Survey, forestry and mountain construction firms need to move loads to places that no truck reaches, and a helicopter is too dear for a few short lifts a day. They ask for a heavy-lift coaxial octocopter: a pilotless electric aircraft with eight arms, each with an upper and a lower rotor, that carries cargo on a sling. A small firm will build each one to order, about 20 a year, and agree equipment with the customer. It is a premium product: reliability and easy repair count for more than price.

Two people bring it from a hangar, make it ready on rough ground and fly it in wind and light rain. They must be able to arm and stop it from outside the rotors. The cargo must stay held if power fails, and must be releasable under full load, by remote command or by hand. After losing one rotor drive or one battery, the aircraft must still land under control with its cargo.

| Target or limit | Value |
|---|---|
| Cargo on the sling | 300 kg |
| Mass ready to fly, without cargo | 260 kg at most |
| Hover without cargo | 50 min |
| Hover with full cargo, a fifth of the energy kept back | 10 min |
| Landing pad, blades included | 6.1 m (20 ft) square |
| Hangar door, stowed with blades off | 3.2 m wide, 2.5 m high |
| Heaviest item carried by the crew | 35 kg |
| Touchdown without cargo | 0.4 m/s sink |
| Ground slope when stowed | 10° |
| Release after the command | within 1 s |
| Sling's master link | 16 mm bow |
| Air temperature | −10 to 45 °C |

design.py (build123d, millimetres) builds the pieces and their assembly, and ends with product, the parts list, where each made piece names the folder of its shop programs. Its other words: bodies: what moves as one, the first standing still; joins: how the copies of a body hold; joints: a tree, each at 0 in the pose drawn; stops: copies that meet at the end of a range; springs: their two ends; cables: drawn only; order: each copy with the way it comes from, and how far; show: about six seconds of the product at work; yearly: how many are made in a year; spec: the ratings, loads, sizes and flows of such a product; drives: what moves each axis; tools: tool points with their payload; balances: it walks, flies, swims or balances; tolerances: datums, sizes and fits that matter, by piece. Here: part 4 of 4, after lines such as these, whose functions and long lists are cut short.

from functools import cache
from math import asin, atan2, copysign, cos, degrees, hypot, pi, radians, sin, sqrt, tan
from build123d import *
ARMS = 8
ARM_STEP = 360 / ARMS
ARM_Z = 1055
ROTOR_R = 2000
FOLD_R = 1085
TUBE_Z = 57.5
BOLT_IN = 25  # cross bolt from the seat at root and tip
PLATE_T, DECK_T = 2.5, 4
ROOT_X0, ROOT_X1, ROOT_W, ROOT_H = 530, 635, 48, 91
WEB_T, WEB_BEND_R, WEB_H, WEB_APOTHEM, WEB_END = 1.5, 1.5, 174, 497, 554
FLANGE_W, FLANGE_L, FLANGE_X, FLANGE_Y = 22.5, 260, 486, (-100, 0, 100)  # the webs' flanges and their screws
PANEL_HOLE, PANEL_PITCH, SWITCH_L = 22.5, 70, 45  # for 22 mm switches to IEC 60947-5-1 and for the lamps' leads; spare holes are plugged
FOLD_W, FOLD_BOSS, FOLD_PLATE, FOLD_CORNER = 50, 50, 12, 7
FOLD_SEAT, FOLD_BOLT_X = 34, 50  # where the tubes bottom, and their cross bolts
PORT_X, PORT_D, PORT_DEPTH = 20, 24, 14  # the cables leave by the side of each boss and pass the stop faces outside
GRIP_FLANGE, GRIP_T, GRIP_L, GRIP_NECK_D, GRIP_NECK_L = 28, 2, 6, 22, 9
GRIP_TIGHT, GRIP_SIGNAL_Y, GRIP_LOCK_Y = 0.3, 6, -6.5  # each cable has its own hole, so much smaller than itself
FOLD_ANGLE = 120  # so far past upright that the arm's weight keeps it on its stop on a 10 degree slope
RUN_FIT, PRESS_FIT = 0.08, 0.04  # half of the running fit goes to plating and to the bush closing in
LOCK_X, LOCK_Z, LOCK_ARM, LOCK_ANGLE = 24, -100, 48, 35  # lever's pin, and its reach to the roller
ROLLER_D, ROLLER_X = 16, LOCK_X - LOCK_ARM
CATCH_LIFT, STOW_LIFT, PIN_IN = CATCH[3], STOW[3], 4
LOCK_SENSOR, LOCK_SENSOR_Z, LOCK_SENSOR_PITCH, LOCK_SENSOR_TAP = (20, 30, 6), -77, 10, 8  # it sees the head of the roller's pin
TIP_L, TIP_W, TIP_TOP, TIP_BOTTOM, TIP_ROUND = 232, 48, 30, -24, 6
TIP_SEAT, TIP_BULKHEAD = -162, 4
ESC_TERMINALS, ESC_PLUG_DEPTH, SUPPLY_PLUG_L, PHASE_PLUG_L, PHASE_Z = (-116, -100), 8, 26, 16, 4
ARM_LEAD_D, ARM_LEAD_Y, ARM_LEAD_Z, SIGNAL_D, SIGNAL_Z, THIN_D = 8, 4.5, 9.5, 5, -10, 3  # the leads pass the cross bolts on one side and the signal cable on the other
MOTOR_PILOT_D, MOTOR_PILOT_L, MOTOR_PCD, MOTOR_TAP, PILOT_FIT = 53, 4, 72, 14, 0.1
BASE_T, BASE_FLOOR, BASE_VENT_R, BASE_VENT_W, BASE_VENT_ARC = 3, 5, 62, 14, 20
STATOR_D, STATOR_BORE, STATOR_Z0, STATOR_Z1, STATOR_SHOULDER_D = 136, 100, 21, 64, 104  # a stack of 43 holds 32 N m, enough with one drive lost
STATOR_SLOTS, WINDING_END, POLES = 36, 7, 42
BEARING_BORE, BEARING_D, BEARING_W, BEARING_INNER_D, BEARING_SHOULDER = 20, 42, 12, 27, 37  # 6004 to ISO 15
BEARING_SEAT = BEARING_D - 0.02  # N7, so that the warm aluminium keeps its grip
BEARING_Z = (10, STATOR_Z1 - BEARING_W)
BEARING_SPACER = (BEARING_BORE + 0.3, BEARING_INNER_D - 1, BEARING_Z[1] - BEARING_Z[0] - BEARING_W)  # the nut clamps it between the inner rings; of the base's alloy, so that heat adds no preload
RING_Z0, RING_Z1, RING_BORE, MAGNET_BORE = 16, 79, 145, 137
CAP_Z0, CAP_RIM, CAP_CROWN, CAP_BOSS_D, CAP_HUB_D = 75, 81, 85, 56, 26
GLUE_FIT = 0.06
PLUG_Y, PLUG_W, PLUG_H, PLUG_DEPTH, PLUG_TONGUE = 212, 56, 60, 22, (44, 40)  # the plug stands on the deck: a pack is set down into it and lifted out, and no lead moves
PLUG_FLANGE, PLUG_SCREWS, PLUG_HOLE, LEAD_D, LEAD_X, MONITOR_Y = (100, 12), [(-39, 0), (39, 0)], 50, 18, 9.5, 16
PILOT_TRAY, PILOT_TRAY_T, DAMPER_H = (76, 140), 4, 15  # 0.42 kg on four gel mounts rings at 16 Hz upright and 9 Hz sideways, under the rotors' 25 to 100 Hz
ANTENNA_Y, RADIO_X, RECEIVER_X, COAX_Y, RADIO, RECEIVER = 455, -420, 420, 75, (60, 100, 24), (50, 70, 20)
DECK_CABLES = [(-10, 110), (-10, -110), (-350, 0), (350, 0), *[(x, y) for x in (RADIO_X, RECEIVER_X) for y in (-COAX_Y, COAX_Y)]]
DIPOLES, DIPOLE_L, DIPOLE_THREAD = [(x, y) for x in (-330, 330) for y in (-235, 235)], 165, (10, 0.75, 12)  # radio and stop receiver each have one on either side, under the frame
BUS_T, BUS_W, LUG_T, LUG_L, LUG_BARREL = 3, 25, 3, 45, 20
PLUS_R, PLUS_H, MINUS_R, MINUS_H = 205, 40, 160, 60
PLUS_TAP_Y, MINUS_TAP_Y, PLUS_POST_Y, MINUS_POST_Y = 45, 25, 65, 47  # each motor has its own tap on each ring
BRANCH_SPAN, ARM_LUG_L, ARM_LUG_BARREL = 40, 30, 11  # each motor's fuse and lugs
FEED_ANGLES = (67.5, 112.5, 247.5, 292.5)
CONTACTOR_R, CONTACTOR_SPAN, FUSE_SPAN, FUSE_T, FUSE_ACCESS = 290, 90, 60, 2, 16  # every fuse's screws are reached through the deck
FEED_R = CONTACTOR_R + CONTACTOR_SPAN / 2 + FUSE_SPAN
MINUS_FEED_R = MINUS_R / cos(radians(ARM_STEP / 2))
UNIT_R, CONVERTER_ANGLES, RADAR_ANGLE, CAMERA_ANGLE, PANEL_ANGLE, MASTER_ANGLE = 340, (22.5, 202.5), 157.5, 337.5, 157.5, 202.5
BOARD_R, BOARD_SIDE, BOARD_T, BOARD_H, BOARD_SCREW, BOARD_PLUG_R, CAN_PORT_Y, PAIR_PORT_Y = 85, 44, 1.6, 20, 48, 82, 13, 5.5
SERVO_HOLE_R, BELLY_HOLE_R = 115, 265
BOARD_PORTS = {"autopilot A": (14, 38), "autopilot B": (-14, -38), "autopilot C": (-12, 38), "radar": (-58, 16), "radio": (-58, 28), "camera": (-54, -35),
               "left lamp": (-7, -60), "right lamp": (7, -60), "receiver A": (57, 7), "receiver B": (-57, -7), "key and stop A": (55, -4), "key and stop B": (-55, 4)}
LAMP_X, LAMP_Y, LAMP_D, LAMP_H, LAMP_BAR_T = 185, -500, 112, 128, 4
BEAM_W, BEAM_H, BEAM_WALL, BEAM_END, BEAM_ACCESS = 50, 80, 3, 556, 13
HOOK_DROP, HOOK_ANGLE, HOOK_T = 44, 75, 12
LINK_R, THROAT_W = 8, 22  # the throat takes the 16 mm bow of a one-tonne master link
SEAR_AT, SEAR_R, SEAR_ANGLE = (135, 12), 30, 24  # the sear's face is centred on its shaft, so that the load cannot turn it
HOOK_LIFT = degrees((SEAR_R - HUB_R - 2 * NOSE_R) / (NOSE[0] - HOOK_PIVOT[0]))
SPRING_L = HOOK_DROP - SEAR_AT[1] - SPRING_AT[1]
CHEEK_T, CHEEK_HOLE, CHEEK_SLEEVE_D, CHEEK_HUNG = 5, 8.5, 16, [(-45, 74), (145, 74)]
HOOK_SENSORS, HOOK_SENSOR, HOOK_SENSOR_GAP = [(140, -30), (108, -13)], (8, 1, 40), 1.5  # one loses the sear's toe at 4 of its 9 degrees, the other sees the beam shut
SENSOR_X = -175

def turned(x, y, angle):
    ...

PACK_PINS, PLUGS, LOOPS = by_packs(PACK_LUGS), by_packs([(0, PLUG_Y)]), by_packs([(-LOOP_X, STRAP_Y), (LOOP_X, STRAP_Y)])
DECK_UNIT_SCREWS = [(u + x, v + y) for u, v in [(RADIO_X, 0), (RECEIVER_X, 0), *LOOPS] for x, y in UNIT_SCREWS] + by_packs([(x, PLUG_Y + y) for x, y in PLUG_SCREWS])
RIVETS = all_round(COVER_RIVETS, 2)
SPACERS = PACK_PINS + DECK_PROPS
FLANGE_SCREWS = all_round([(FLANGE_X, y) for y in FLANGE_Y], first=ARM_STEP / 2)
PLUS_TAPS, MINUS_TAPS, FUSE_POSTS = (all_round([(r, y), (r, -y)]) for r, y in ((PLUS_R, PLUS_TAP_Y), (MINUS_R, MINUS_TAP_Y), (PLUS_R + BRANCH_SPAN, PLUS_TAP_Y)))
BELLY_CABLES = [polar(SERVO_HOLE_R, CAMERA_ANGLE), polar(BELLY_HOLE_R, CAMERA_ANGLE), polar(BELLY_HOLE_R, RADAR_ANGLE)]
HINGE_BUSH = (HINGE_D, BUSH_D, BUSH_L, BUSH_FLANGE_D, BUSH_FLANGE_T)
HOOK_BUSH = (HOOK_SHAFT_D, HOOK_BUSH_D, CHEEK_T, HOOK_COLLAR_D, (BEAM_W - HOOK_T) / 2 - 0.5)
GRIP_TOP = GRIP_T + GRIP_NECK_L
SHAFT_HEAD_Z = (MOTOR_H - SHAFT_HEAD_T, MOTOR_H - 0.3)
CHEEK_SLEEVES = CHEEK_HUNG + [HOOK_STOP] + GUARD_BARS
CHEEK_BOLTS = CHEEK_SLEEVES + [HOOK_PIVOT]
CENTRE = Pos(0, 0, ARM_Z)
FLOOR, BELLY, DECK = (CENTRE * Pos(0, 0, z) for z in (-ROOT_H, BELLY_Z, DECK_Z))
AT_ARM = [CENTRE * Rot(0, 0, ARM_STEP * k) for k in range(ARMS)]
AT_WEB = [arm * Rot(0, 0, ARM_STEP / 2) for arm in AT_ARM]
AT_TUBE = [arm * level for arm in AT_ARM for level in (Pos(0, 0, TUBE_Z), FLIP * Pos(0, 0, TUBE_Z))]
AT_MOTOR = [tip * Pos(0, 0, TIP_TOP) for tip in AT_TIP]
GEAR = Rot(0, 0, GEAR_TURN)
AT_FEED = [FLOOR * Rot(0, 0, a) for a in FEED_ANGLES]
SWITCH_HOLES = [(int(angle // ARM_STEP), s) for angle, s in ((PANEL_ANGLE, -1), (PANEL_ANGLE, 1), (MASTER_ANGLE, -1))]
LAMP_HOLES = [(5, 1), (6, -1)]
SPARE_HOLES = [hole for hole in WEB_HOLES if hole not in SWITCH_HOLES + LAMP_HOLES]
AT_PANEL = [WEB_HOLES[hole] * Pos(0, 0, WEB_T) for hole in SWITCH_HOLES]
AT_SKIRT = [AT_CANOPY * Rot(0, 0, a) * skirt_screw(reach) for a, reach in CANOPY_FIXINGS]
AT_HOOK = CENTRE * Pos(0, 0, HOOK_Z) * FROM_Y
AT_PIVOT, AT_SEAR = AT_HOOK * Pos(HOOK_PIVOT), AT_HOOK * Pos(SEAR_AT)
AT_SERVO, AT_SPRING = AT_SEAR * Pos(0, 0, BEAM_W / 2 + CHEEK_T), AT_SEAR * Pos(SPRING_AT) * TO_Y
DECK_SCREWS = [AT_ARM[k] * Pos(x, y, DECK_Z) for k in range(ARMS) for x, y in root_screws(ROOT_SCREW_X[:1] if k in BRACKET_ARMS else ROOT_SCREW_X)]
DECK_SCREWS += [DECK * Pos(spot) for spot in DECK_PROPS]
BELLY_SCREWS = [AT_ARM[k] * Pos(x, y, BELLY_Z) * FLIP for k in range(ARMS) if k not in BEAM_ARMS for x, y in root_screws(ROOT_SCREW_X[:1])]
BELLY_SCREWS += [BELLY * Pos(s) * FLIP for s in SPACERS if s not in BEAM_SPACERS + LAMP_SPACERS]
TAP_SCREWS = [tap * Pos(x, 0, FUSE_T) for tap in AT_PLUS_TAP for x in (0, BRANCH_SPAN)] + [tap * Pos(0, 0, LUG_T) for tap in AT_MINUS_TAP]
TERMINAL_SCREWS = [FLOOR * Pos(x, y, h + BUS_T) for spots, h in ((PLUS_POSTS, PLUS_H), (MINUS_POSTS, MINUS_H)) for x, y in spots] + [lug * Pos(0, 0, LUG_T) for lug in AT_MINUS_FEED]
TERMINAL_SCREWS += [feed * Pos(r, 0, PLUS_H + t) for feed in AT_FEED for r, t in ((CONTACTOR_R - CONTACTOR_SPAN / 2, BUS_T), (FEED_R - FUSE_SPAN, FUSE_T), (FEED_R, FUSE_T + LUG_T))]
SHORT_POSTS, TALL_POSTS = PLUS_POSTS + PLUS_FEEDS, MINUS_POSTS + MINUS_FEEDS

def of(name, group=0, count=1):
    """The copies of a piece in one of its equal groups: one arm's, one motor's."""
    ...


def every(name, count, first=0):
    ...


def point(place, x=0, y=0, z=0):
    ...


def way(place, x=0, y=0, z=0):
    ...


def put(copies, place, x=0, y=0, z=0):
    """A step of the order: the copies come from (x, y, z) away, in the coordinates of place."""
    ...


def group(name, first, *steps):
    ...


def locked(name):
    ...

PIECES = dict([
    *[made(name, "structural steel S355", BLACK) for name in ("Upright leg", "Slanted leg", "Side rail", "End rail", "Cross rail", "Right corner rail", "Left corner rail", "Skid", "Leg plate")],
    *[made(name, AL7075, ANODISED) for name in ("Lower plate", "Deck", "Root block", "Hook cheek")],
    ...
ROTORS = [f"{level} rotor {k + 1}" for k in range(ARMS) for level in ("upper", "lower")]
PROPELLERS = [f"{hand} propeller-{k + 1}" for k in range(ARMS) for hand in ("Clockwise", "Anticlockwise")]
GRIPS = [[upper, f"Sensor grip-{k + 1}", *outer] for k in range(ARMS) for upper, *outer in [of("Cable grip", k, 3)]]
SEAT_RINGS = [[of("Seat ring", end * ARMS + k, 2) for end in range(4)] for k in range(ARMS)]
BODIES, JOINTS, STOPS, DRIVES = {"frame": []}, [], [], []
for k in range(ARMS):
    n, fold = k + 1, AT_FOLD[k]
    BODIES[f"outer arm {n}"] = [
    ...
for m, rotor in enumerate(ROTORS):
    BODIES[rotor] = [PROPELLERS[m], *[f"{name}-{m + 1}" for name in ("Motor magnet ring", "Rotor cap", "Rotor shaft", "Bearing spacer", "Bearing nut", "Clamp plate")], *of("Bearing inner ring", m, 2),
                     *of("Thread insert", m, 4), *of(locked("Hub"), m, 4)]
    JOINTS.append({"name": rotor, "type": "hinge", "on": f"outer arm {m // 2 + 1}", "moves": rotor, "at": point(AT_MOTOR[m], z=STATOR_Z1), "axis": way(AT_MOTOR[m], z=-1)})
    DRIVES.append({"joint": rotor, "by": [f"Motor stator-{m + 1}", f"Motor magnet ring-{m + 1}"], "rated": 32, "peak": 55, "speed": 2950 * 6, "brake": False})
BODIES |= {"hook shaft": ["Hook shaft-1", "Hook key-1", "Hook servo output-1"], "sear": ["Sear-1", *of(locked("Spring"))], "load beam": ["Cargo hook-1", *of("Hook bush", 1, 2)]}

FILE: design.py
JOINTS += [
    {"name": "hook release", "type": "hinge", "on": "frame", "moves": "hook shaft", "at": point(AT_SEAR), "axis": [0, -1, 0], "range": [0, SEAR_ANGLE]},
    {"name": "hand release", "type": "hinge", "on": "hook shaft", "moves": "sear", "at": point(AT_SEAR), "axis": [0, -1, 0], "range": [0, SEAR_ANGLE]},
    {"name": "load beam", "type": "hinge", "on": "frame", "moves": "load beam", "at": point(AT_PIVOT), "axis": [0, 1, 0], "range": [-HOOK_LIFT, HOOK_ANGLE],
     "after": {"hook release": SEAR_ANGLE}, "holds_by": ["Cargo hook-1", "Sear-1"]}]
STOPS += [{"joint": "hand release", "at": at, "between": ["Sear-1", "Hook key-1"]} for at in (0, SEAR_ANGLE)]
STOPS += [{"joint": "load beam", "at": -HOOK_LIFT, "between": ["Cargo hook-1", "Sear-1"]}, {"joint": "load beam", "at": HOOK_ANGLE, "between": ["Cargo hook-1", "Beam buffer-1"]}]
# At a friction of 0.5 the sear and its spring take 12 N m under 300 kg, and 27 N m under a snagged sling's 7.6 kN; it is clear in a third of a second. Its spring shuts it without power.
DRIVES.append({"joint": "hook release", "by": ["Hook servo-1", "Hook servo output-1"], "rated": 20, "peak": 35, "speed": 72, "brake": False})

# The landing frame is TIG-welded in a jig from thin steel tube, which keeps its strength beside the welds; it is powder coated, and waxed inside. Its fenders are primed and bonded.
# Stators and magnet rings are bonded with epoxy, and so are the tubes, in anodised and primed sockets: their carbon touches no metal.
LEGS_BY_ARM = ["Upright leg-2", "Slanted leg-2", "Slanted leg-3", "Upright leg-3", "Upright leg-4", "Slanted leg-4", "Slanted leg-1", "Upright leg-1"]
JOINS = [[leg, f"Leg plate-{k + 1}", "weld"] for k, leg in enumerate(LEGS_BY_ARM)]
for s in (0, 1):
    uprights, slants = of("Upright leg", s, 2), of("Slanted leg", s, 2)
    JOINS += [[leg, f"Skid-{s + 1}", "weld"] for leg in uprights + slants] + [[leg, f"Side rail-{s + 1}", "weld"] for leg in uprights]
    JOINS += [[leg, f"{hand} corner rail-{s + 1}", "weld"] for hand, *legs in zip(("Left", "Right"), uprights, slants) for leg in legs]
    JOINS += [[leg, f"{rail}-{s + 1}", "weld"] for rail in ("End rail", "Cross rail") for leg in (slants[0], of("Slanted leg", 1 - s, 2)[1])]
    JOINS += [[c, f"Skid-{s + 1}", "press"] for c in of("Skid cap", s, 2)] + [[f"Skid fender-{s + 1}", f"Skid-{s + 1}", "glue"]]
    JOINS += [[f"Hook bush-{s + 1}", f"Hook cheek-{s + 1}", "press"], [f"Hook bush-{s + 3}", "Cargo hook-1", "press"]]
for m in range(2 * ARMS):
    n, arm = m + 1, m // 2 + 1
    JOINS += [[f"Inner tube-{n}", f"Root block-{arm}", "glue"], [f"Inner tube-{n}", f"Inner fold half-{arm}", "glue"], [f"Outer tube-{n}", f"Outer fold half-{arm}", "glue"],
              [f"Outer tube-{n}", f"Tip housing-{n}", "glue"], [f"Hinge bush-{n}", f"Outer fold half-{arm}", "press"], [f"Motor stator-{n}", f"Motor base-{n}", "glue"],
              [f"Motor magnet ring-{n}", f"Rotor cap-{n}", "glue"], [f"Rotor shaft-{n}", f"Rotor cap-{n}", "press"], [f"Bearing end cap-{n}", f"Motor base-{n}", "press"]]
    for end, (tube, socket) in enumerate((("Inner", f"Root block-{arm}"), ("Inner", f"Inner fold half-{arm}"), ("Outer", f"Outer fold half-{arm}"), ("Outer", f"Tip housing-{n}"))):
        JOINS += [[SEAT_RINGS[m // 2][end][m % 2], f"{tube} tube-{n}", "glue"], [f"Bolt sleeve-{8 * (m // 2) + 2 * end + m % 2 + 1}", socket, "glue"]]
    for grip_copy, clamp in zip(GRIPS[m // 2][2 * (m % 2):], of("Ear clamp", m, 2)):
        JOINS += [[grip_copy, f"{'Outer' if m % 2 else 'Inner'} fold half-{arm}", "snap"], [clamp, grip_copy, "clamp"]]
    JOINS += [[f"Busbar nut-{n}", "Plus busbar-1", "press"], [f"Busbar nut-{n + 2 * ARMS}", "Minus busbar-1", "press"]]
    JOINS += [[f"Collar half-{n}", tube, "clamp"] for tube in of("Outer tube", m // 2, 2)]
    JOINS += [[c, f"Motor base-{n}", "press"] for c in of("Bearing outer ring", m, 2)] + [[c, f"Rotor shaft-{n}", "press"] for c in of("Bearing inner ring", m, 2)]
BRACKETS = [*every("Side bracket", 3), "Nose bracket-1"]
WEB_NUTS = [every("Clinch nut", 2 * len(FLANGE_Y), len(AT_SKIRT) + 2 * len(FLANGE_Y) * k) for k in range(ARMS)]
# Clinch nuts set in 5052; stand-offs are of the hardened kind, which sets in 7075.
JOINS += [[f"Clinch nut-{n}", bracket, "press"] for n, bracket in enumerate(BRACKETS, 1)]
JOINS += [[c, "Lower plate-1", "press"] for c in every("Standoff", 4)] + [[c, "Deck-1", "snap"] for c in every("Cover rivet", len(RIVETS))]
JOINS += [[nut, f"Shear web-{k + 1}", "press"] for k, nuts in enumerate(WEB_NUTS) for nut in nuts]
JOINS += [[f"Pack plug-{n}", f"Battery pack-{n}", "press"] for n in (1, 2, 3, 4)] + [[f"{name} plug-{n + 1}", f"Motor controller-{n + 1}", "press"] for name in ("Supply", "Phase") for n in range(2 * ARMS)]
JOINS += [[f"Pack strap-{k + 1}", c, "tie"] for k in range(4) for c in of("Battery pack", k) + of("Strap loop", k, 2)] + [["Load sensor-1", "Cross-member-1", "glue"]]
JOINS += [[f"{name}-{n}", f"Shear web-{k + 1}", "snap"] for name, spots in (("Web grommet", LAMP_HOLES), ("Web plug", SPARE_HOLES)) for n, (k, _) in enumerate(spots, 1)]
JOINS += [[c, "Lower plate-1", "snap"] for c in every("Small grommet", len(BELLY_CABLES))] + [[c, "Deck-1", "snap"] for c in every("Deck grommet", len(DECK_CABLES))]


def landing_frame_steps():
    far_end = group("far trestle", "Slanted leg-2", put(["End rail-2", "Cross rail-2"], GEAR, x=-60), put("Slanted leg-3", GEAR, x=-60))
    return [far_end, {"put": ["Slanted leg-1"]}, put(["End rail-1", "Cross rail-1"], GEAR, x=-60), put("Slanted leg-4", GEAR, x=-60),
            *[put(copies, GEAR, y=60) for copies in (["Left corner rail-1", "Right corner rail-2"], ["Upright leg-1", "Upright leg-4"], every("Side rail", 2),
                                                     ["Upright leg-2", "Upright leg-3"], ["Right corner rail-1", "Left corner rail-2"], "@far trestle")],
            put(every("Skid", 2), GEAR, z=-40), put(every("Leg plate", ARMS), GEAR, z=30),
            put(every("Skid fender", 2), GEAR, z=-20), *[put([f"Skid cap-{n}" for n in ends], GEAR, y=s * 50) for s, ends in ((-1, (1, 4)), (1, (2, 3)))]]


def hook_steps():
    sideways, (seat, guide), nuts = (lambda copies, travel: put(copies, AT_HOOK, z=travel)), every(locked("Spring"), 2), every("Sensor nut, thread lock", 4)
    return [sideways(every("Cheek sleeve", 2), 60), put(guide, AT_HOOK, y=-20),
            group("servo cheek", "Hook cheek-1", sideways("Hook bush-1", -30), sideways(["Hook servo-1", "Hook servo output-1"], 30), sideways(every(locked("Unit"), 4, 20), -30)),
            group("plain cheek", "Hook cheek-2", sideways("Hook bush-2", 30), sideways(every("Hook sensor", 2), -30), sideways(nuts[:2], 25), sideways(nuts[2:], -25)),
            group("sear", "Hook shaft-1", put("Hook key-1", AT_HOOK, y=-20), sideways("Sear-1", -50), put(seat, AT_HOOK, y=20)),
            group("load beam", "Cargo hook-1", sideways("Hook bush-3", -20), sideways("Hook bush-4", 20), sideways("Beam pin-1", -60)),
            sideways("@servo cheek", 60), sideways(every("Cheek bolt", len(CHEEK_BOLTS)), 90), sideways("@sear", -70), sideways("Sear spring-1", -40), sideways("@load beam", -80),
            sideways(every("Cheek sleeve", len(CHEEK_SLEEVES))[2:], -80), sideways("Beam buffer-1", -60), sideways("@plain cheek", -50), sideways(every("Cheek nut", len(CHEEK_BOLTS)), -30)]

def centre_steps():
    above, below = (lambda copies, travel=30: put(copies, CENTRE, z=travel)), (lambda copies, travel=30: put(copies, CENTRE, z=-travel))
    unit, taps = locked("Unit"), len(PLUS_TAPS)
    past_leg = lambda arm: [point(arm * Pos(0, 0, -ARM_Z), *move) for move in ((0, 0, -18), (0, 70, 0), (300, 0, 0))]
    steps = [group("lower plate", "Lower plate-1", below(every("Standoff", 4)), above(every("Small grommet", len(BELLY_CABLES))), above(every("Root block", ARMS)), above(every("Spacer", len(SPACERS))),
                   below(every(locked("Plate"), len(BELLY_SCREWS)))),
             above("@lower plate", 160), *[{"put": of(locked("Leg"), k, 4), "path": past_leg(arm)} for k, arm in enumerate(AT_ARM)],
             above(every("Short insulator", len(SHORT_POSTS)) + every("Tall insulator", len(TALL_POSTS)) + every("Fuse insulator", taps)),
             below(every(locked("Insulator"), len(SHORT_POSTS + TALL_POSTS)) + every(locked("Fuse insulator"), taps)), above(every("Contactor", 4) + every("Converter", 2)), below(every(unit, 12)),
             below("Cross-member-1"), below(every(locked("Cross-member"), 8), 120), below("Load sensor-1"),
             *hook_steps(), below(["Height radar-1", "Camera-1"]), above(every(unit, 4, 12)), below(every("Radio antenna", 2) + every("Stop antenna", 2)), above(every("Antenna nut, thread lock", 4)),
             *[group(f"{pole} ring", f"{pole} busbar-1", below(of("Busbar nut", k, taps))) for k, pole in enumerate(("Plus", "Minus"))],
             above("@Plus ring", 60), above("@Minus ring", 60), above(every("Fuse", 4)), above(every("Arm lug", 2 * taps) + every("Cable lug", 4) + every("Angled lug", 4)), above(every("Branch fuse", taps)),
             above(every(locked("Terminal"), len(TERMINAL_SCREWS)) + every(locked("Tap"), len(TAP_SCREWS))),
             above("Safety board-1"), above(every(locked("Board"), 4))]
    for k, web in enumerate(AT_WEB):
        screws = of(locked("Web"), k, 4)
        steps += [group(f"web {k + 1}", f"Shear web-{k + 1}", above(WEB_NUTS[k][:len(FLANGE_Y)], 15), below(WEB_NUTS[k][len(FLANGE_Y):], 15)),
                  put(f"@web {k + 1}", web, z=200), put(screws[:2], AT_ARM[k], y=15), put(screws[2:], AT_ARM[(k + 1) % ARMS], y=-15)]
    steps += [below(every(locked("Flange"), len(FLANGE_SCREWS))), group("lamps", "Lamp bar-1", below(every("Landing lamp", 2)), above(every(unit, 4, 16))),
              {"put": ["@lamps"], "path": [[0, 0, -280], [0, -LAMP_Y, 0], [0, 0, -700]]}, below(every(locked("Lamp bar"), 2))]
    from_inside = lambda copy, k, travel: {"put": [copy], "path": [point(Rot(0, 0, ARM_STEP * (k + 0.5)), -travel), [0, 0, 150]]}
    steps += [from_inside(f"{name}-{n}", k, 20) for name, spots in (("Web grommet", LAMP_HOLES), ("Web plug", SPARE_HOLES)) for n, (k, _) in enumerate(spots, 1)]
    for n, (switch, place, (k, _)) in enumerate(zip(("Stop button-1", "Arming key switch-1", "Master switch-1"), AT_PANEL, SWITCH_HOLES), 1):
        steps += [put(switch, place, z=60), from_inside(f"Ring nut-{n}", k, SWITCH_L + 5)]
    return steps


def motor_steps(m):
    """The shaft is pressed in against a rest under the lower inner ring, so that no ball takes the force. Motor and controller are plugged up beside the housing, and set down together."""
    n, motor = m + 1, AT_MOTOR[m]
    low, high = zip(of("Bearing outer ring", m, 2), of("Bearing inner ring", m, 2))
    return [group(f"bell {n}", f"Rotor cap-{n}", put(of("Thread insert", m, 4), motor, z=20), put(f"Rotor shaft-{n}", motor, z=100), put(f"Motor magnet ring-{n}", motor, z=-80)),
            group(f"motor {n}", f"Motor base-{n}", put(f"Motor stator-{n}", motor, z=60), put(list(high), motor, z=30), put(f"Bearing spacer-{n}", motor, z=-60), put(list(low), motor, z=-40),
                  put(f"@bell {n}", motor, z=80), put(f"Bearing nut-{n}", motor, z=-25), put(f"Bearing end cap-{n}", motor, z=-15)),
            group(f"controller {n}", f"Motor controller-{n}", put(f"Supply plug-{n}", motor, x=-15), put(f"Phase plug-{n}", motor, x=15)),
            put(f"@motor {n}", motor, z=50), put(f"@controller {n}", motor, z=50), put(of(locked("Motor"), m, 4), motor, z=110), put(of(locked("Controller"), m, 4), motor, z=35)]


def arm_steps(k):
    n, arm = k + 1, AT_ARM[k]
    bolts, nuts, posts, halves, screws = of("Cross bolt", k, 8), of("Cross nut", k, 8), of(locked("Post"), k, 8), of("Collar half", k, 2), of(locked("Collar"), k, 2)
    (upper, lower), (pivot, axle), grips = of("Tip housing", k, 2), of("Lock pin", k, 2), GRIPS[k]
    rings, sleeves, clamps = SEAT_RINGS[k], of("Bolt sleeve", k, 8), of("Ear clamp", k, 4)
    return [put(rings[0], arm, x=120), put(of("Inner tube", k, 2), arm, x=120), put(rings[1], arm, x=20), put(f"Inner fold half-{n}", arm, x=170),
            put(sleeves[:4], arm, y=-60), put(bolts[:4], arm, y=-70), put(nuts[:4], arm, y=20),
            put(f"Stop screw-{n}", arm, x=-30), put(f"Stop nut-{n}", arm, x=-20),
            group(f"tip {n}", f"Tip post-{n}", put(upper, arm, z=20), put(posts[:4], arm, z=70), put(lower, arm, z=-20), put(posts[4:], arm, z=-70)),
            group(f"outer arm {n}", f"Outer fold half-{n}", *[put(bush, arm, y=40 * s) for bush, s in zip(of("Hinge bush", k, 2), (-1, 1))], put(rings[2], arm, x=160),
                  put(of("Outer tube", k, 2), arm, x=160), put(rings[3], arm, x=20), put(f"@tip {n}", arm, x=90), put(sleeves[4:], arm, y=-60), put(bolts[4:], arm, y=-70), put(nuts[4:], arm, y=20),
                  put(halves[0], arm, y=40), put(halves[1], arm, y=-40), put(screws[0], arm, y=30), put(screws[1], arm, y=-30)),
            put(f"@outer arm {n}", arm, x=60), put(f"Hinge pin-{n}", arm, y=-80), put(f"Hinge washer-{n}", arm, y=30), put(f"Hinge nut-{n}", arm, y=30),
            group(f"lever {n}", f"Lock lever-{n}", put(f"Lever spring-{n}", arm, z=20), put(of(locked("Lever"), k, 2), arm, z=20)),
            put(f"@lever {n}", arm, z=-40), put(pivot, arm, y=-55), put(f"Lock roller-{n}", arm, z=-40), put(axle, arm, y=-55), put(of("Lock clip", k, 2), arm, z=-25),
            put([f"Catch body-{n}", f"Catch pin-{n}"], arm, y=30), put([f"Stow plunger body-{n}", f"Stow plunger pin-{n}"], arm, y=-30),
            put(f"Lock sensor-{n}", arm, y=-20), put(of(locked("Sensor"), k, 2), arm, y=-25), put(grips[0::2], arm, y=20), put(grips[1::2], arm, y=-20),
            put(clamps[0::2], arm, y=20), put(clamps[1::2], arm, y=-20), *motor_steps(2 * k), *motor_steps(2 * k + 1)]


def deck_steps():
    above, below = (lambda copies, travel=30: put(copies, CENTRE, z=travel)), (lambda copies, travel=30: put(copies, CENTRE, z=-travel))
    dampers = every(locked("Damper"), 8)
    steps = [group("autopilot", "Autopilot tray-1", above("Autopilot-1"), below(every(locked("Board"), 4, 4))),
             group("deck", "Deck-1", above(every("Deck grommet", len(DECK_CABLES))),
                   above(every("Damper", 4) + every("Satellite antenna", 2) + ["Radio-1", "Stop receiver-1"] + every("Pack plug", 4) + every("Strap loop", len(LOOPS))),
                   below(dampers[0::2] + every(locked("Antenna"), 2) + every(locked("Unit"), len(DECK_UNIT_SCREWS), 24)), above("@autopilot"), above(dampers[1::2])),
             above("@deck"), above(every(locked("Plate"), len(DECK_SCREWS), len(BELLY_SCREWS)) + every("Guide pin, thread lock", len(PACK_PINS))),
             above(every(locked("Flange"), len(FLANGE_SCREWS), len(FLANGE_SCREWS))), above(every("Bus cover", 2), 70), above(every("Cover rivet", len(RIVETS)))]
    for k, bracket in enumerate(BRACKETS):
        steps += [group(f"bracket {k + 1}", bracket, put(of("Clinch nut", k), AT_SKIRT[k], z=-15)), above(f"@bracket {k + 1}")]
    steps += [above(every(locked("Bracket"), 16), 60), above(every("Battery pack", 4), 200), {"put": every("Pack strap", 4), "in_place": "tied"}, above("Canopy-1", 260)]
    return steps + [put(of("Canopy thumb screw", k), place, z=20) for k, place in enumerate(AT_SKIRT)]


def propeller_steps():
    return [put(copies, AT_MOTOR[level], z=50) for level in (0, 1) for copies in (
        PROPELLERS[level::2], every("Clamp plate", 2 * ARMS)[level::2], [c for m in range(level, 2 * ARMS, 2) for c in of(locked("Hub"), m, 4)])]


#   88.8 V, 1,200 A in loaded hover and 3,400 A for 10 s (850 A a pack; 400 A a pack in hover on three): 4 packs > plug > 95 mm2 leads > 500 A fuse > contactor > ring busbars.
#     Each motor, 75 A in hover and 210 A for 10 s: plus ring > its own 150 A fuse > a 16 mm2 pair in its tube > supply plug > controller > phase plug > 3 leads > stator.
#     At full power the packs sag to 80 V; 2,950 rpm asks 66 V, and 5 V more for leads and winding. The packs are charged and cooled off the aircraft.
#     A loaded flight of 11 minutes warms a closed pack by 22 K: the autopilot arms only with all four under 30 C, and lands when one reaches 55 C.
#   12 V, two separate channels A and B of 8 A: a pack, ahead of its contactor > converter > its half of the safety board. The master switch turns both converters off.
#     Every load has its own fuse. From both channels, so that either can stop the aircraft and drop its load: stop receiver, radio, and the hook servo with its sensors of load, sear and beam.
#     From B: lamps, radar, camera, lock sensors. B alone carries 7.5 A with the servo running.
#   5 V, 1.2 A: a regulator in each channel > two pins of its own plug > one of the autopilot's two inputs > 2 satellite antennas.
#   Stop: each channel runs through its own contact of the arming key, the stop button and the stop receiver; either channel holds every contactor, through a fuse for each coil.
#     Timers close the contactors 0.3 s apart, so that a chain carries 4.3 A at most: its fuse is 5 A, its contacts 6 A, its plugs 10 A, and each coil's fuse 2 A slow.
#     Key, button or receiver opens both channels: all 4 contactors drop, the hook servo is cut, and the avionics stay on.
#     The crew turns the key, leaves the rotor ring, and closes the receiver by radio; it closes only if the autopilot finds all 8 locks shut and the packs within 1 V.
#   Control: CAN 1 and CAN 2 each reach one controller of every arm, 4 clockwise and 4 anticlockwise. Each controller also has its own PWM core, from the other channel's plug.
#     CAN 3 serves the packs' monitors, radar and hook servo; the autopilot lifts no load unless sear and beam are seen shut. Sensorless motors have no encoder and no brake.
#   Links: radio and stop receiver > two coaxial leads each, down through the deck > a dipole on either side under the lower plate.
RED, SHEATH, PALE = "#b02018 plastic", "black rubber", "#c8cacd plastic"
AHEAD, BACK, LEFT, RIGHT, RISE, FALL = (1, 0, 0), (-1, 0, 0), (0, 1, 0), (0, -1, 0), (0, 0, 1), (0, 0, -1)
PORT_Z = BOARD_H + BOARD_T - PLATE_T + 3
PLUS_Z, MINUS_Z, FEED_Z = PLUS_H + ARM_LUG_BARREL / 2, MINUS_H + BUS_T + ARM_LUG_BARREL / 2, MINUS_H + BUS_T + LUG_BARREL / 2
GRIP_IN, GRIP_OUT = FOLD_W / 2 - GRIP_L, FOLD_W / 2 + GRIP_TOP
LOOP_DROP, FLEX_BEND = (75, 122), 3.5  # from an upper and a lower tube to the bend of its loop; the least radius of a cable that flexes, in diameters
SLACK_X, SLACK_PITCH, SLACK_TURNS, SLACK_SPREAD = FOLD_R + FOLD_BOLT_X + 40, 145, 4, 1.25


def via(place, *stations, body="frame"):
    """Points of a cable, each (x, y, z, direction) in the coordinates of place."""
    return [[body, point(place, *spot), way(place, *direction)] for *spot, direction in stations]


def cable(d, finish, *runs):
    return {"d": d, "finish": finish, "through": [station for run in runs for station in run]}


def fold_loop(m, d, y, z, aside, inward, r):
    """Out of the inner half's port, round a loop in its pale sheath that lies flat beside the fitting, and into the outer half's. The grips hold both ends, and nothing slides:
    the lower loop reaches up to the hinge and opens like a pair of dividers, and each is longer than the span of its ports when the arm is folded."""
    fold, arm, drop = AT_TUBE[m] * Pos(FOLD_R, 0, 0), f"outer arm {m // 2 + 1}", LOOP_DROP[m % 2]
    x, plane, elbow = PORT_X + aside, GRIP_OUT + FLEX_BEND * d, inward - FLEX_BEND * d
    inner = via(fold, (-FOLD_BOLT_X, y, z, AHEAD), (-x, GRIP_IN, inward, LEFT), (-x, GRIP_OUT, inward, LEFT), (-x, plane, elbow, FALL), (-r, plane, -drop, FALL), (0, plane, -drop - r, AHEAD))
    shoulder = via(fold, (r, plane, -drop, RISE), body=arm if m % 2 else "frame")
    return inner + shoulder + via(fold, (x, plane, elbow, RISE), (x, GRIP_OUT, inward, RIGHT), (x, GRIP_IN, inward, RIGHT), (FOLD_BOLT_X, y, z, AHEAD), body=arm)


def outer_run(m, y, z):
    """Along the outer tube, in loose turns that give 55 mm when the controller is lifted out to reach its plug."""
    tube, arm, stations = AT_TUBE[m], f"outer arm {m // 2 + 1}", []
    for k in range(1, 3 * SLACK_TURNS):
        u, v = turned(SLACK_SPREAD * y, SLACK_SPREAD * z, 120 * k)
        stations.append((SLACK_X + SLACK_PITCH * k / 3, u, v, (SLACK_PITCH / 2 / pi, -v, u)))
    return via(tube, *stations, (ROTOR_R + TIP_SEAT - BOLT_IN - 20, y, z, AHEAD), (ROTOR_R + ESC_TERMINALS[0] - SUPPLY_PLUG_L, y, z, AHEAD), body=arm)


def along_arm(m, d, y, z, *loop):
    return via(AT_TUBE[m], (ROOT_X0 - 10, y, z, AHEAD), (FOLD_R - FOLD_BOLT_X - 40, y, z, AHEAD)) + fold_loop(m, d, y, z, *loop) + outer_run(m, y, z)


def motor_cables(m):
    floor, arm, s, r = FLOOR * Rot(0, 0, ARM_STEP * (m // 2)), f"outer arm {m // 2 + 1}", -1 if m % 2 else 1, FLEX_BEND * ARM_LEAD_D
    plus = via(floor, (PLUS_R + BRANCH_SPAN + ARM_LUG_L, s * PLUS_TAP_Y, PLUS_Z, AHEAD))
    minus = via(floor, *[(x, s * MINUS_TAP_Y, MINUS_Z, AHEAD) for x in (MINUS_R + ARM_LUG_L, PLUS_R + BRANCH_SPAN + 20)])
    signal = via(floor, *[(x, s * CAN_PORT_Y, PORT_Z, AHEAD) for x in (BOARD_PLUG_R, 250)])
    cables = [cable(ARM_LEAD_D, PALE, plus, along_arm(m, ARM_LEAD_D, ARM_LEAD_Y, ARM_LEAD_Z, ARM_LEAD_Y, 0, r + 2 * ARM_LEAD_Y)),
              cable(ARM_LEAD_D, PALE, minus, along_arm(m, ARM_LEAD_D, -ARM_LEAD_Y, ARM_LEAD_Z, -ARM_LEAD_Y, 0, r)),
              cable(SIGNAL_D, PALE, signal, along_arm(m, SIGNAL_D, 0, SIGNAL_Z, 0, -GRIP_SIGNAL_Y, r + ARM_LEAD_Y))]
    z = PHASE_Z - TIP_TOP
    return cables + [cable(6, SHEATH, via(AT_MOTOR[m], (ESC_TERMINALS[1] + PHASE_PLUG_L, y, z, AHEAD), (-BASE_VENT_R, y, -4, RISE), (-BASE_VENT_R, y, STATOR_Z0 - WINDING_END, RISE), body=arm))
                     for y in (-8, 0, 8)]


def lock_cable(k):
    """From the board through the lower inner tube, and out of its port to the sensor."""
    floor, tube, y, z = FLOOR * Rot(0, 0, ARM_STEP * k), AT_TUBE[2 * k + 1], 11, 7
    face, low = FOLD_W / 2 + LOCK_SENSOR[2], -LOCK_SENSOR_Z - TUBE_Z + 8
    return cable(THIN_D, PALE, via(floor, (BOARD_PLUG_R, 0, PORT_Z, AHEAD), (107, -9, PORT_Z + 6, AHEAD), (250, -9, PORT_Z + 6, AHEAD)), via(tube, (ROOT_X0 - 10, y, z, AHEAD)),
                 via(tube * Pos(FOLD_R, 0, 0), (-FOLD_BOLT_X + 10, y, z, AHEAD), *[(-PORT_X, out, -GRIP_LOCK_Y, LEFT) for out in (GRIP_IN, GRIP_OUT)],
                     (-PORT_X - 2, GRIP_OUT + 10, (low - GRIP_LOCK_Y) / 2, RISE), (ROLLER_X, GRIP_OUT, low, RIGHT), (ROLLER_X, face, low, RIGHT)))


def pack_cables(feed, angle, plug):
    x, y = plug
    down = lambda u, v: via(DECK, (x + u, y + v, PLUG_H / 2, FALL), (x + u, y + v, -10, FALL))
    out = copysign(LEAD_X, x)
    beside = turned(x + out, y, -angle)[1]
    return [cable(LEAD_D, RED, down(-out, 0), via(feed, (FEED_R + 30, 0, PLUS_H + FUSE_T + 30, FALL))),
            cable(LEAD_D, SHEATH, down(out, 0), via(feed, (FEED_R - FUSE_SPAN, beside, FEED_Z + 2, BACK), (MINUS_FEED_R + LUG_L, 0, FEED_Z, BACK))),
            cable(4, SHEATH, down(0, copysign(MONITOR_Y, y)), via(feed, (FEED_R + 10, 36, 20, BACK), (CONTACTOR_R - 45, 36, 10, BACK), (150, 22, 10, BACK), (BOARD_PLUG_R, PAIR_PORT_Y, PORT_Z, BACK))),
            cable(4, SHEATH, via(feed, (BOARD_PLUG_R, -PAIR_PORT_Y, PORT_Z, AHEAD), (150, -22, 10, AHEAD), (CONTACTOR_R - 28, -22, 10, AHEAD)))]


def converter_cables(angle):
    at, arm, feed = (FLOOR * Rot(0, 0, angle + k * ARM_STEP / 2) for k in (0, 1, 2))
    s, master = (1 if angle == MASTER_ANGLE else -1), FLOOR * Rot(0, 0, MASTER_ANGLE)
    remote = [(s * UNIT_R, -28 + 4 * s, 32, RISE), (s * UNIT_R + 50, -28 + 4 * s, 100, AHEAD), (WEB_APOTHEM + WEB_T - SWITCH_L, -PANEL_PITCH / 2 + 4 * s, ROOT_H, AHEAD)]
    return [cable(3, RED, via(feed, (FEED_R - FUSE_SPAN, -12, PLUS_H - 9, RIGHT)), via(arm, (UNIT_R, 50, 6, RIGHT), (UNIT_R, -50, 6, RIGHT)), via(at, (UNIT_R, 35, 11, RIGHT))),
            cable(3, SHEATH, via(feed, (MINUS_FEED_R + 30, -11, FEED_Z, RIGHT)), via(arm, (MINUS_R + 50, 0, 95, RIGHT)), via(at, (UNIT_R - 53, 15, 22, FALL))),
            cable(6, SHEATH, via(at, (UNIT_R - 55, 0, 11, BACK), (BOARD_PLUG_R, 0, PORT_Z + 1, BACK))), cable(3, SHEATH, via(master, *remote))]


def from_port(name, height=110):
    """Up from one of the board's middle sockets."""
    return via(FLOOR, (*BOARD_PORTS[name], PORT_Z + 3, RISE), (*BOARD_PORTS[name], height - 40, RISE))


def equipment_cables():
    panel, servo = FLOOR * Rot(0, 0, PANEL_ANGLE), FLOOR * Rot(0, 0, CAMERA_ANGLE)
    back, half, cables = WEB_APOTHEM + WEB_T - SWITCH_L, PANEL_PITCH / 2, []
    for name, up in (("key and stop A", 5), ("key and stop B", -5)):
        x, y = BOARD_PORTS[name]
        cables += [cable(3, SHEATH, via(FLOOR, (x, y + 2 * s, PORT_Z + 3, RISE), (x, y + 2 * s, 100, RISE)),
                         via(panel, (150, -2 * s, 132 + up, AHEAD), (BELLY_HOLE_R, -2 * s, 132 + up, AHEAD), (back, -s * half, ROOT_H + up, AHEAD))) for s in (-1, 1)]
        cables.append(cable(3, SHEATH, via(panel, (back, 5 - half, ROOT_H + up, BACK), (back - 20, 0, ROOT_H + up, LEFT), (back, half - 5, ROOT_H + up, AHEAD))))
    for name, angle, half in (("radar", RADAR_ANGLE, 35), ("camera", CAMERA_ANGLE, 25)):
        cables.append(cable(SIGNAL_D, SHEATH, from_port(name), via(FLOOR * Rot(0, 0, angle), (170, 0, 110, AHEAD), (BELLY_HOLE_R, 0, 50, FALL), (BELLY_HOLE_R, 0, -4, FALL),
                                                                   (BELLY_HOLE_R + 16, 0, -20, AHEAD), (UNIT_R - half, 0, -20, AHEAD))))
    for name, s in (("left lamp", -1), ("right lamp", 1)):
        web = FLOOR * Rot(0, 0, 270 + s * ARM_STEP / 2)
        cables.append(cable(SIGNAL_D, SHEATH, from_port(name), via(web, (170, -s * PANEL_PITCH / 2, 110, AHEAD), (WEB_APOTHEM - 20, -s * PANEL_PITCH / 2, ROOT_H, AHEAD), (WEB_APOTHEM + 5, -s * PANEL_PITCH / 2, ROOT_H, AHEAD)),
                            via(BELLY, (s * LAMP_X, LAMP_Y, 40, FALL), (s * LAMP_X, LAMP_Y, -LAMP_BAR_T, FALL))))
    cables += [cable(SIGNAL_D, SHEATH, via(servo, (BOARD_PLUG_R, 0, PORT_Z, AHEAD), (SERVO_HOLE_R - 18, 0, PORT_Z, AHEAD), (SERVO_HOLE_R, 0, 2, FALL)),
                     via(AT_HOOK, (BELLY_CABLES[0][0], SEAR_AT[1] + 34, -BELLY_CABLES[0][1], RIGHT))),
               cable(4, SHEATH, via(AT_HOOK, (SEAR_AT[0] - 103, 30, 50, BACK), (-80, 30, 45, BACK), (SENSOR_X + 25, HOOK_DROP - 5, 0, BACK)))]
    tail, rear = -HOOK_T / 2 - HOOK_SENSOR_GAP - HOOK_SENSOR[2], SEAR_AT[0] - 103
    for (x, y), high in zip(HOOK_SENSORS, (34, 28)):
        cables.append(cable(THIN_D, SHEATH, via(AT_HOOK, (x, y, tail, FALL), ((x + rear) / 2, (y + high) / 2, tail - high, (rear - x, high - y, 0)), (rear - 12, high, tail, RISE),
                                                (rear - 12, high, BEAM_W / 2 + CHEEK_T, RISE), (rear, high, BEAM_W / 2 + CHEEK_T + 12, AHEAD))))
    for (x, y), (u, v), width in zip(DECK_CABLES[4:], DIPOLES, (RADIO[1], RADIO[1], RECEIVER[1], RECEIVER[1])):
        s = copysign(1, y)
        cables.append(cable(THIN_D, SHEATH, via(DECK, (x, s * width / 2, 14, (0, s, 0)), (x, y - 12 * s, 14, (0, s, 0)), (x, y, 2, FALL)),
                            via(FLOOR, (x, y, 90, FALL), ((x + u) / 2 + copysign(20, x), (y + v) / 2, 50, (u - x, v - y, 0)), (u, v, DIPOLE_THREAD[2] - PLATE_T, FALL))))
    pilot = DAMPER_H + PILOT_TRAY_T + 9
    for name, d, (x, y), aside in (("autopilot A", 6, DECK_CABLES[0], 3), ("autopilot C", 5, DECK_CABLES[0], -3), ("autopilot B", 6, DECK_CABLES[1], 0)):
        s, x = copysign(1, y), x + aside
        cables.append(cable(d, SHEATH, from_port(name), via(DECK, (x, y, -15, RISE), (x, y, 2, RISE), (x, y - 24 * s, pilot, (0, -s, 0)), (x, 47 * s, pilot, (0, -s, 0)))))
    inlet = RECEIVER_X - RECEIVER[0] / 2
    for name, (x, _), end, aside in (("radio", DECK_CABLES[2], RADIO_X + RADIO[0] / 2, 0), ("receiver A", DECK_CABLES[3], inlet, 3), ("receiver B", DECK_CABLES[3], inlet, -3)):
        s, y = copysign(1, x), copysign(16, aside)
        cables.append(cable(5, SHEATH, from_port(name, 130), via(FLOOR, (100 * s, y, 150, (s, 0, 0)), (245 * s, y, 155, (s, 0, 0)), (x - 25 * s, aside, 155, (s, 0, 0))),
                            via(DECK, (x, aside, -4, RISE), (x + 18 * s, aside, 14, (s, 0, 0)), (end, aside, 14, (s, 0, 0)))))
    return cables + [cable(4, SHEATH, via(DECK, (10, 47 * s, pilot, (0, s, 0)), (10, 110 * s, pilot, (0, s, 0)), *[(0, y * s, 9, (0, s, 0)) for y in (190, ANTENNA_Y - 14)])) for s in (-1, 1)]


CABLES = [*[c for m in range(2 * ARMS) for c in motor_cables(m)], *[c for feed in zip(AT_FEED, FEED_ANGLES, PLUGS) for c in pack_cables(*feed)],
          *[c for angle in CONVERTER_ANGLES for c in converter_cables(angle)], *map(lock_cable, range(ARMS)), *equipment_cables()]


def seats(face, *rounds, levels=()):
    """A turned piece's drawing: datum A is the point face, B its first seat, with which the others run true; a seat is (diameter, z, band), a level (radius, z, plus or minus)."""
    spots = [[d / 2, 0, z] for d, z, _ in rounds]
    features = [{"at": spot, "size": band, "ra": 0.8, **({"position": RUN_TRUE} if k else {})} for k, (spot, (_, _, band)) in enumerate(zip(spots, rounds))]
    return {"general": "ISO 2768-mK", "datums": [list(face), spots[0]], "features": features + [{"at": [r, 0, z], "place": band} for r, z, band in levels]}


# The shaft is a light press in its bearings, which the nut can still draw up; the bushes keep 0.01 to 0.05 of interference in H7 holes.
# Spacer and shoulder differ by less than the bearings' 0.15 of end play; stator and magnets keep 0.35 of their 0.5 air gap.
JOURNAL_BAND, RUN_TRUE, SHOULDER_BAND = [0, 0.011], 0.04, 0.03
TOLERANCES = {
    "Rotor shaft": seats((BEARING_BORE / 2 + 2, 0, SHAFT_HEAD_Z[0]), (BEARING_BORE, STATOR_Z0, JOURNAL_BAND), (BEARING_BORE + PRESS_FIT, CAP_Z0, "js5")),
    "Rotor cap": seats((BEARING_BORE / 2 + 2, 0, STATOR_Z1), (BEARING_BORE, CAP_Z0, "JS7"), (RING_BORE - GLUE_FIT, CAP_Z0 + 2, "js7")),
    "Motor base": seats((MOTOR_PILOT_D / 2 + 2, 0, 0), *[(BEARING_SEAT, z + BEARING_W / 2, "JS7") for z in BEARING_Z], (STATOR_BORE - GLUE_FIT, BEARING_Z[1], "js7"),
                        (MOTOR_PILOT_D - PILOT_FIT, -MOTOR_PILOT_L / 2, "js8"), levels=[(BEARING_D / 2 - 1, z, SHOULDER_BAND) for z in (BEARING_Z[0] + BEARING_W, BEARING_Z[1])]),
    "Bearing spacer": seats((BEARING_BORE / 2 + 1.5, 0, 0), (BEARING_SPACER[0], BEARING_W, "H9"), levels=[(BEARING_BORE / 2 + 1.5, BEARING_SPACER[2], SHOULDER_BAND)]),
    "Tip housing": seats((MOTOR_PILOT_D / 2 + 3, 0, TIP_TOP), (MOTOR_PILOT_D, TIP_TOP - MOTOR_PILOT_L / 2, "H9")),
    **{name: seats((flange / 2 - 1, 0, 0), (seat + PRESS_FIT, length / 2, "js6")) for name, (_, seat, length, flange, _) in (("Hinge bush", HINGE_BUSH), ("Hook bush", HOOK_BUSH))}}


def on_all_arms(**moves):
    return {f"{joint} {k + 1}": value for joint, value in moves.items() for k in range(ARMS)}


SPUN, PAYLOAD = 4 * 360, 300

product = {
    "name": "Heavy-lift cargo drone, coaxial octocopter UAV",
    "yearly": 20,
    "pieces": PIECES,
    "bodies": BODIES,
    "joins": JOINS,
    "joints": JOINTS,
    "stops": STOPS,
    "drives": DRIVES,
    "springs": [{"copy": "Sear spring-1", "from": ["sear", point(AT_SPRING)], "to": ["frame", point(AT_SPRING, z=SPRING_L)]}],
    "tools": [{"on": "Cargo hook-1", "at": point(AT_HOOK, y=-LINK_R), "payload_kg": PAYLOAD}],
    "balances": True,
    "cables": CABLES,
    "tolerances": TOLERANCES,
    "order": [*landing_frame_steps(), *centre_steps(), *[step for k in range(ARMS) for step in arm_steps(k)], *deck_steps(), *propeller_steps()],
    # The blades are turned along the arms before these fold; for the road the propellers come off.
    "show": [{"move": {rotor: SPUN for rotor in ROTORS}, "seconds": 1.8, "steady": True},
             {"move": {**{rotor: 1.25 * SPUN for rotor in ROTORS}, "hook release": SEAR_ANGLE}, "seconds": 0.4, "steady": True},
             {"move": {**{rotor: 1.5 * SPUN + 90 for rotor in ROTORS}, "load beam": HOOK_ANGLE}, "seconds": 0.6},
             {"move": {**on_all_arms(catch=CATCH_LIFT, stow=STOW_LIFT), "load beam": 0}, "seconds": 0.4},
             {"move": {**on_all_arms(lock=LOCK_ANGLE), "hook release": 0}, "seconds": 0.4},
             {"move": on_all_arms(fold=FOLD_ANGLE), "seconds": 1.3},
             {"move": on_all_arms(stow=0), "seconds": 0.3},
             {"move": on_all_arms(stow=STOW_LIFT), "seconds": 0.2},
             {"move": on_all_arms(fold=0), "seconds": 1.1}],
    "spec": {"grams": 260000, "volts": 88.8, "watts": 40000, "run_hours": 0.83, "use": "outdoor", "celsius": [-10, 45], "rpm": 2230,
             "loads": [{"on": "Cargo hook-1", "newtons": 9.81 * PAYLOAD, "way": FALL, "at": point(AT_HOOK, y=-LINK_R)}]},
}
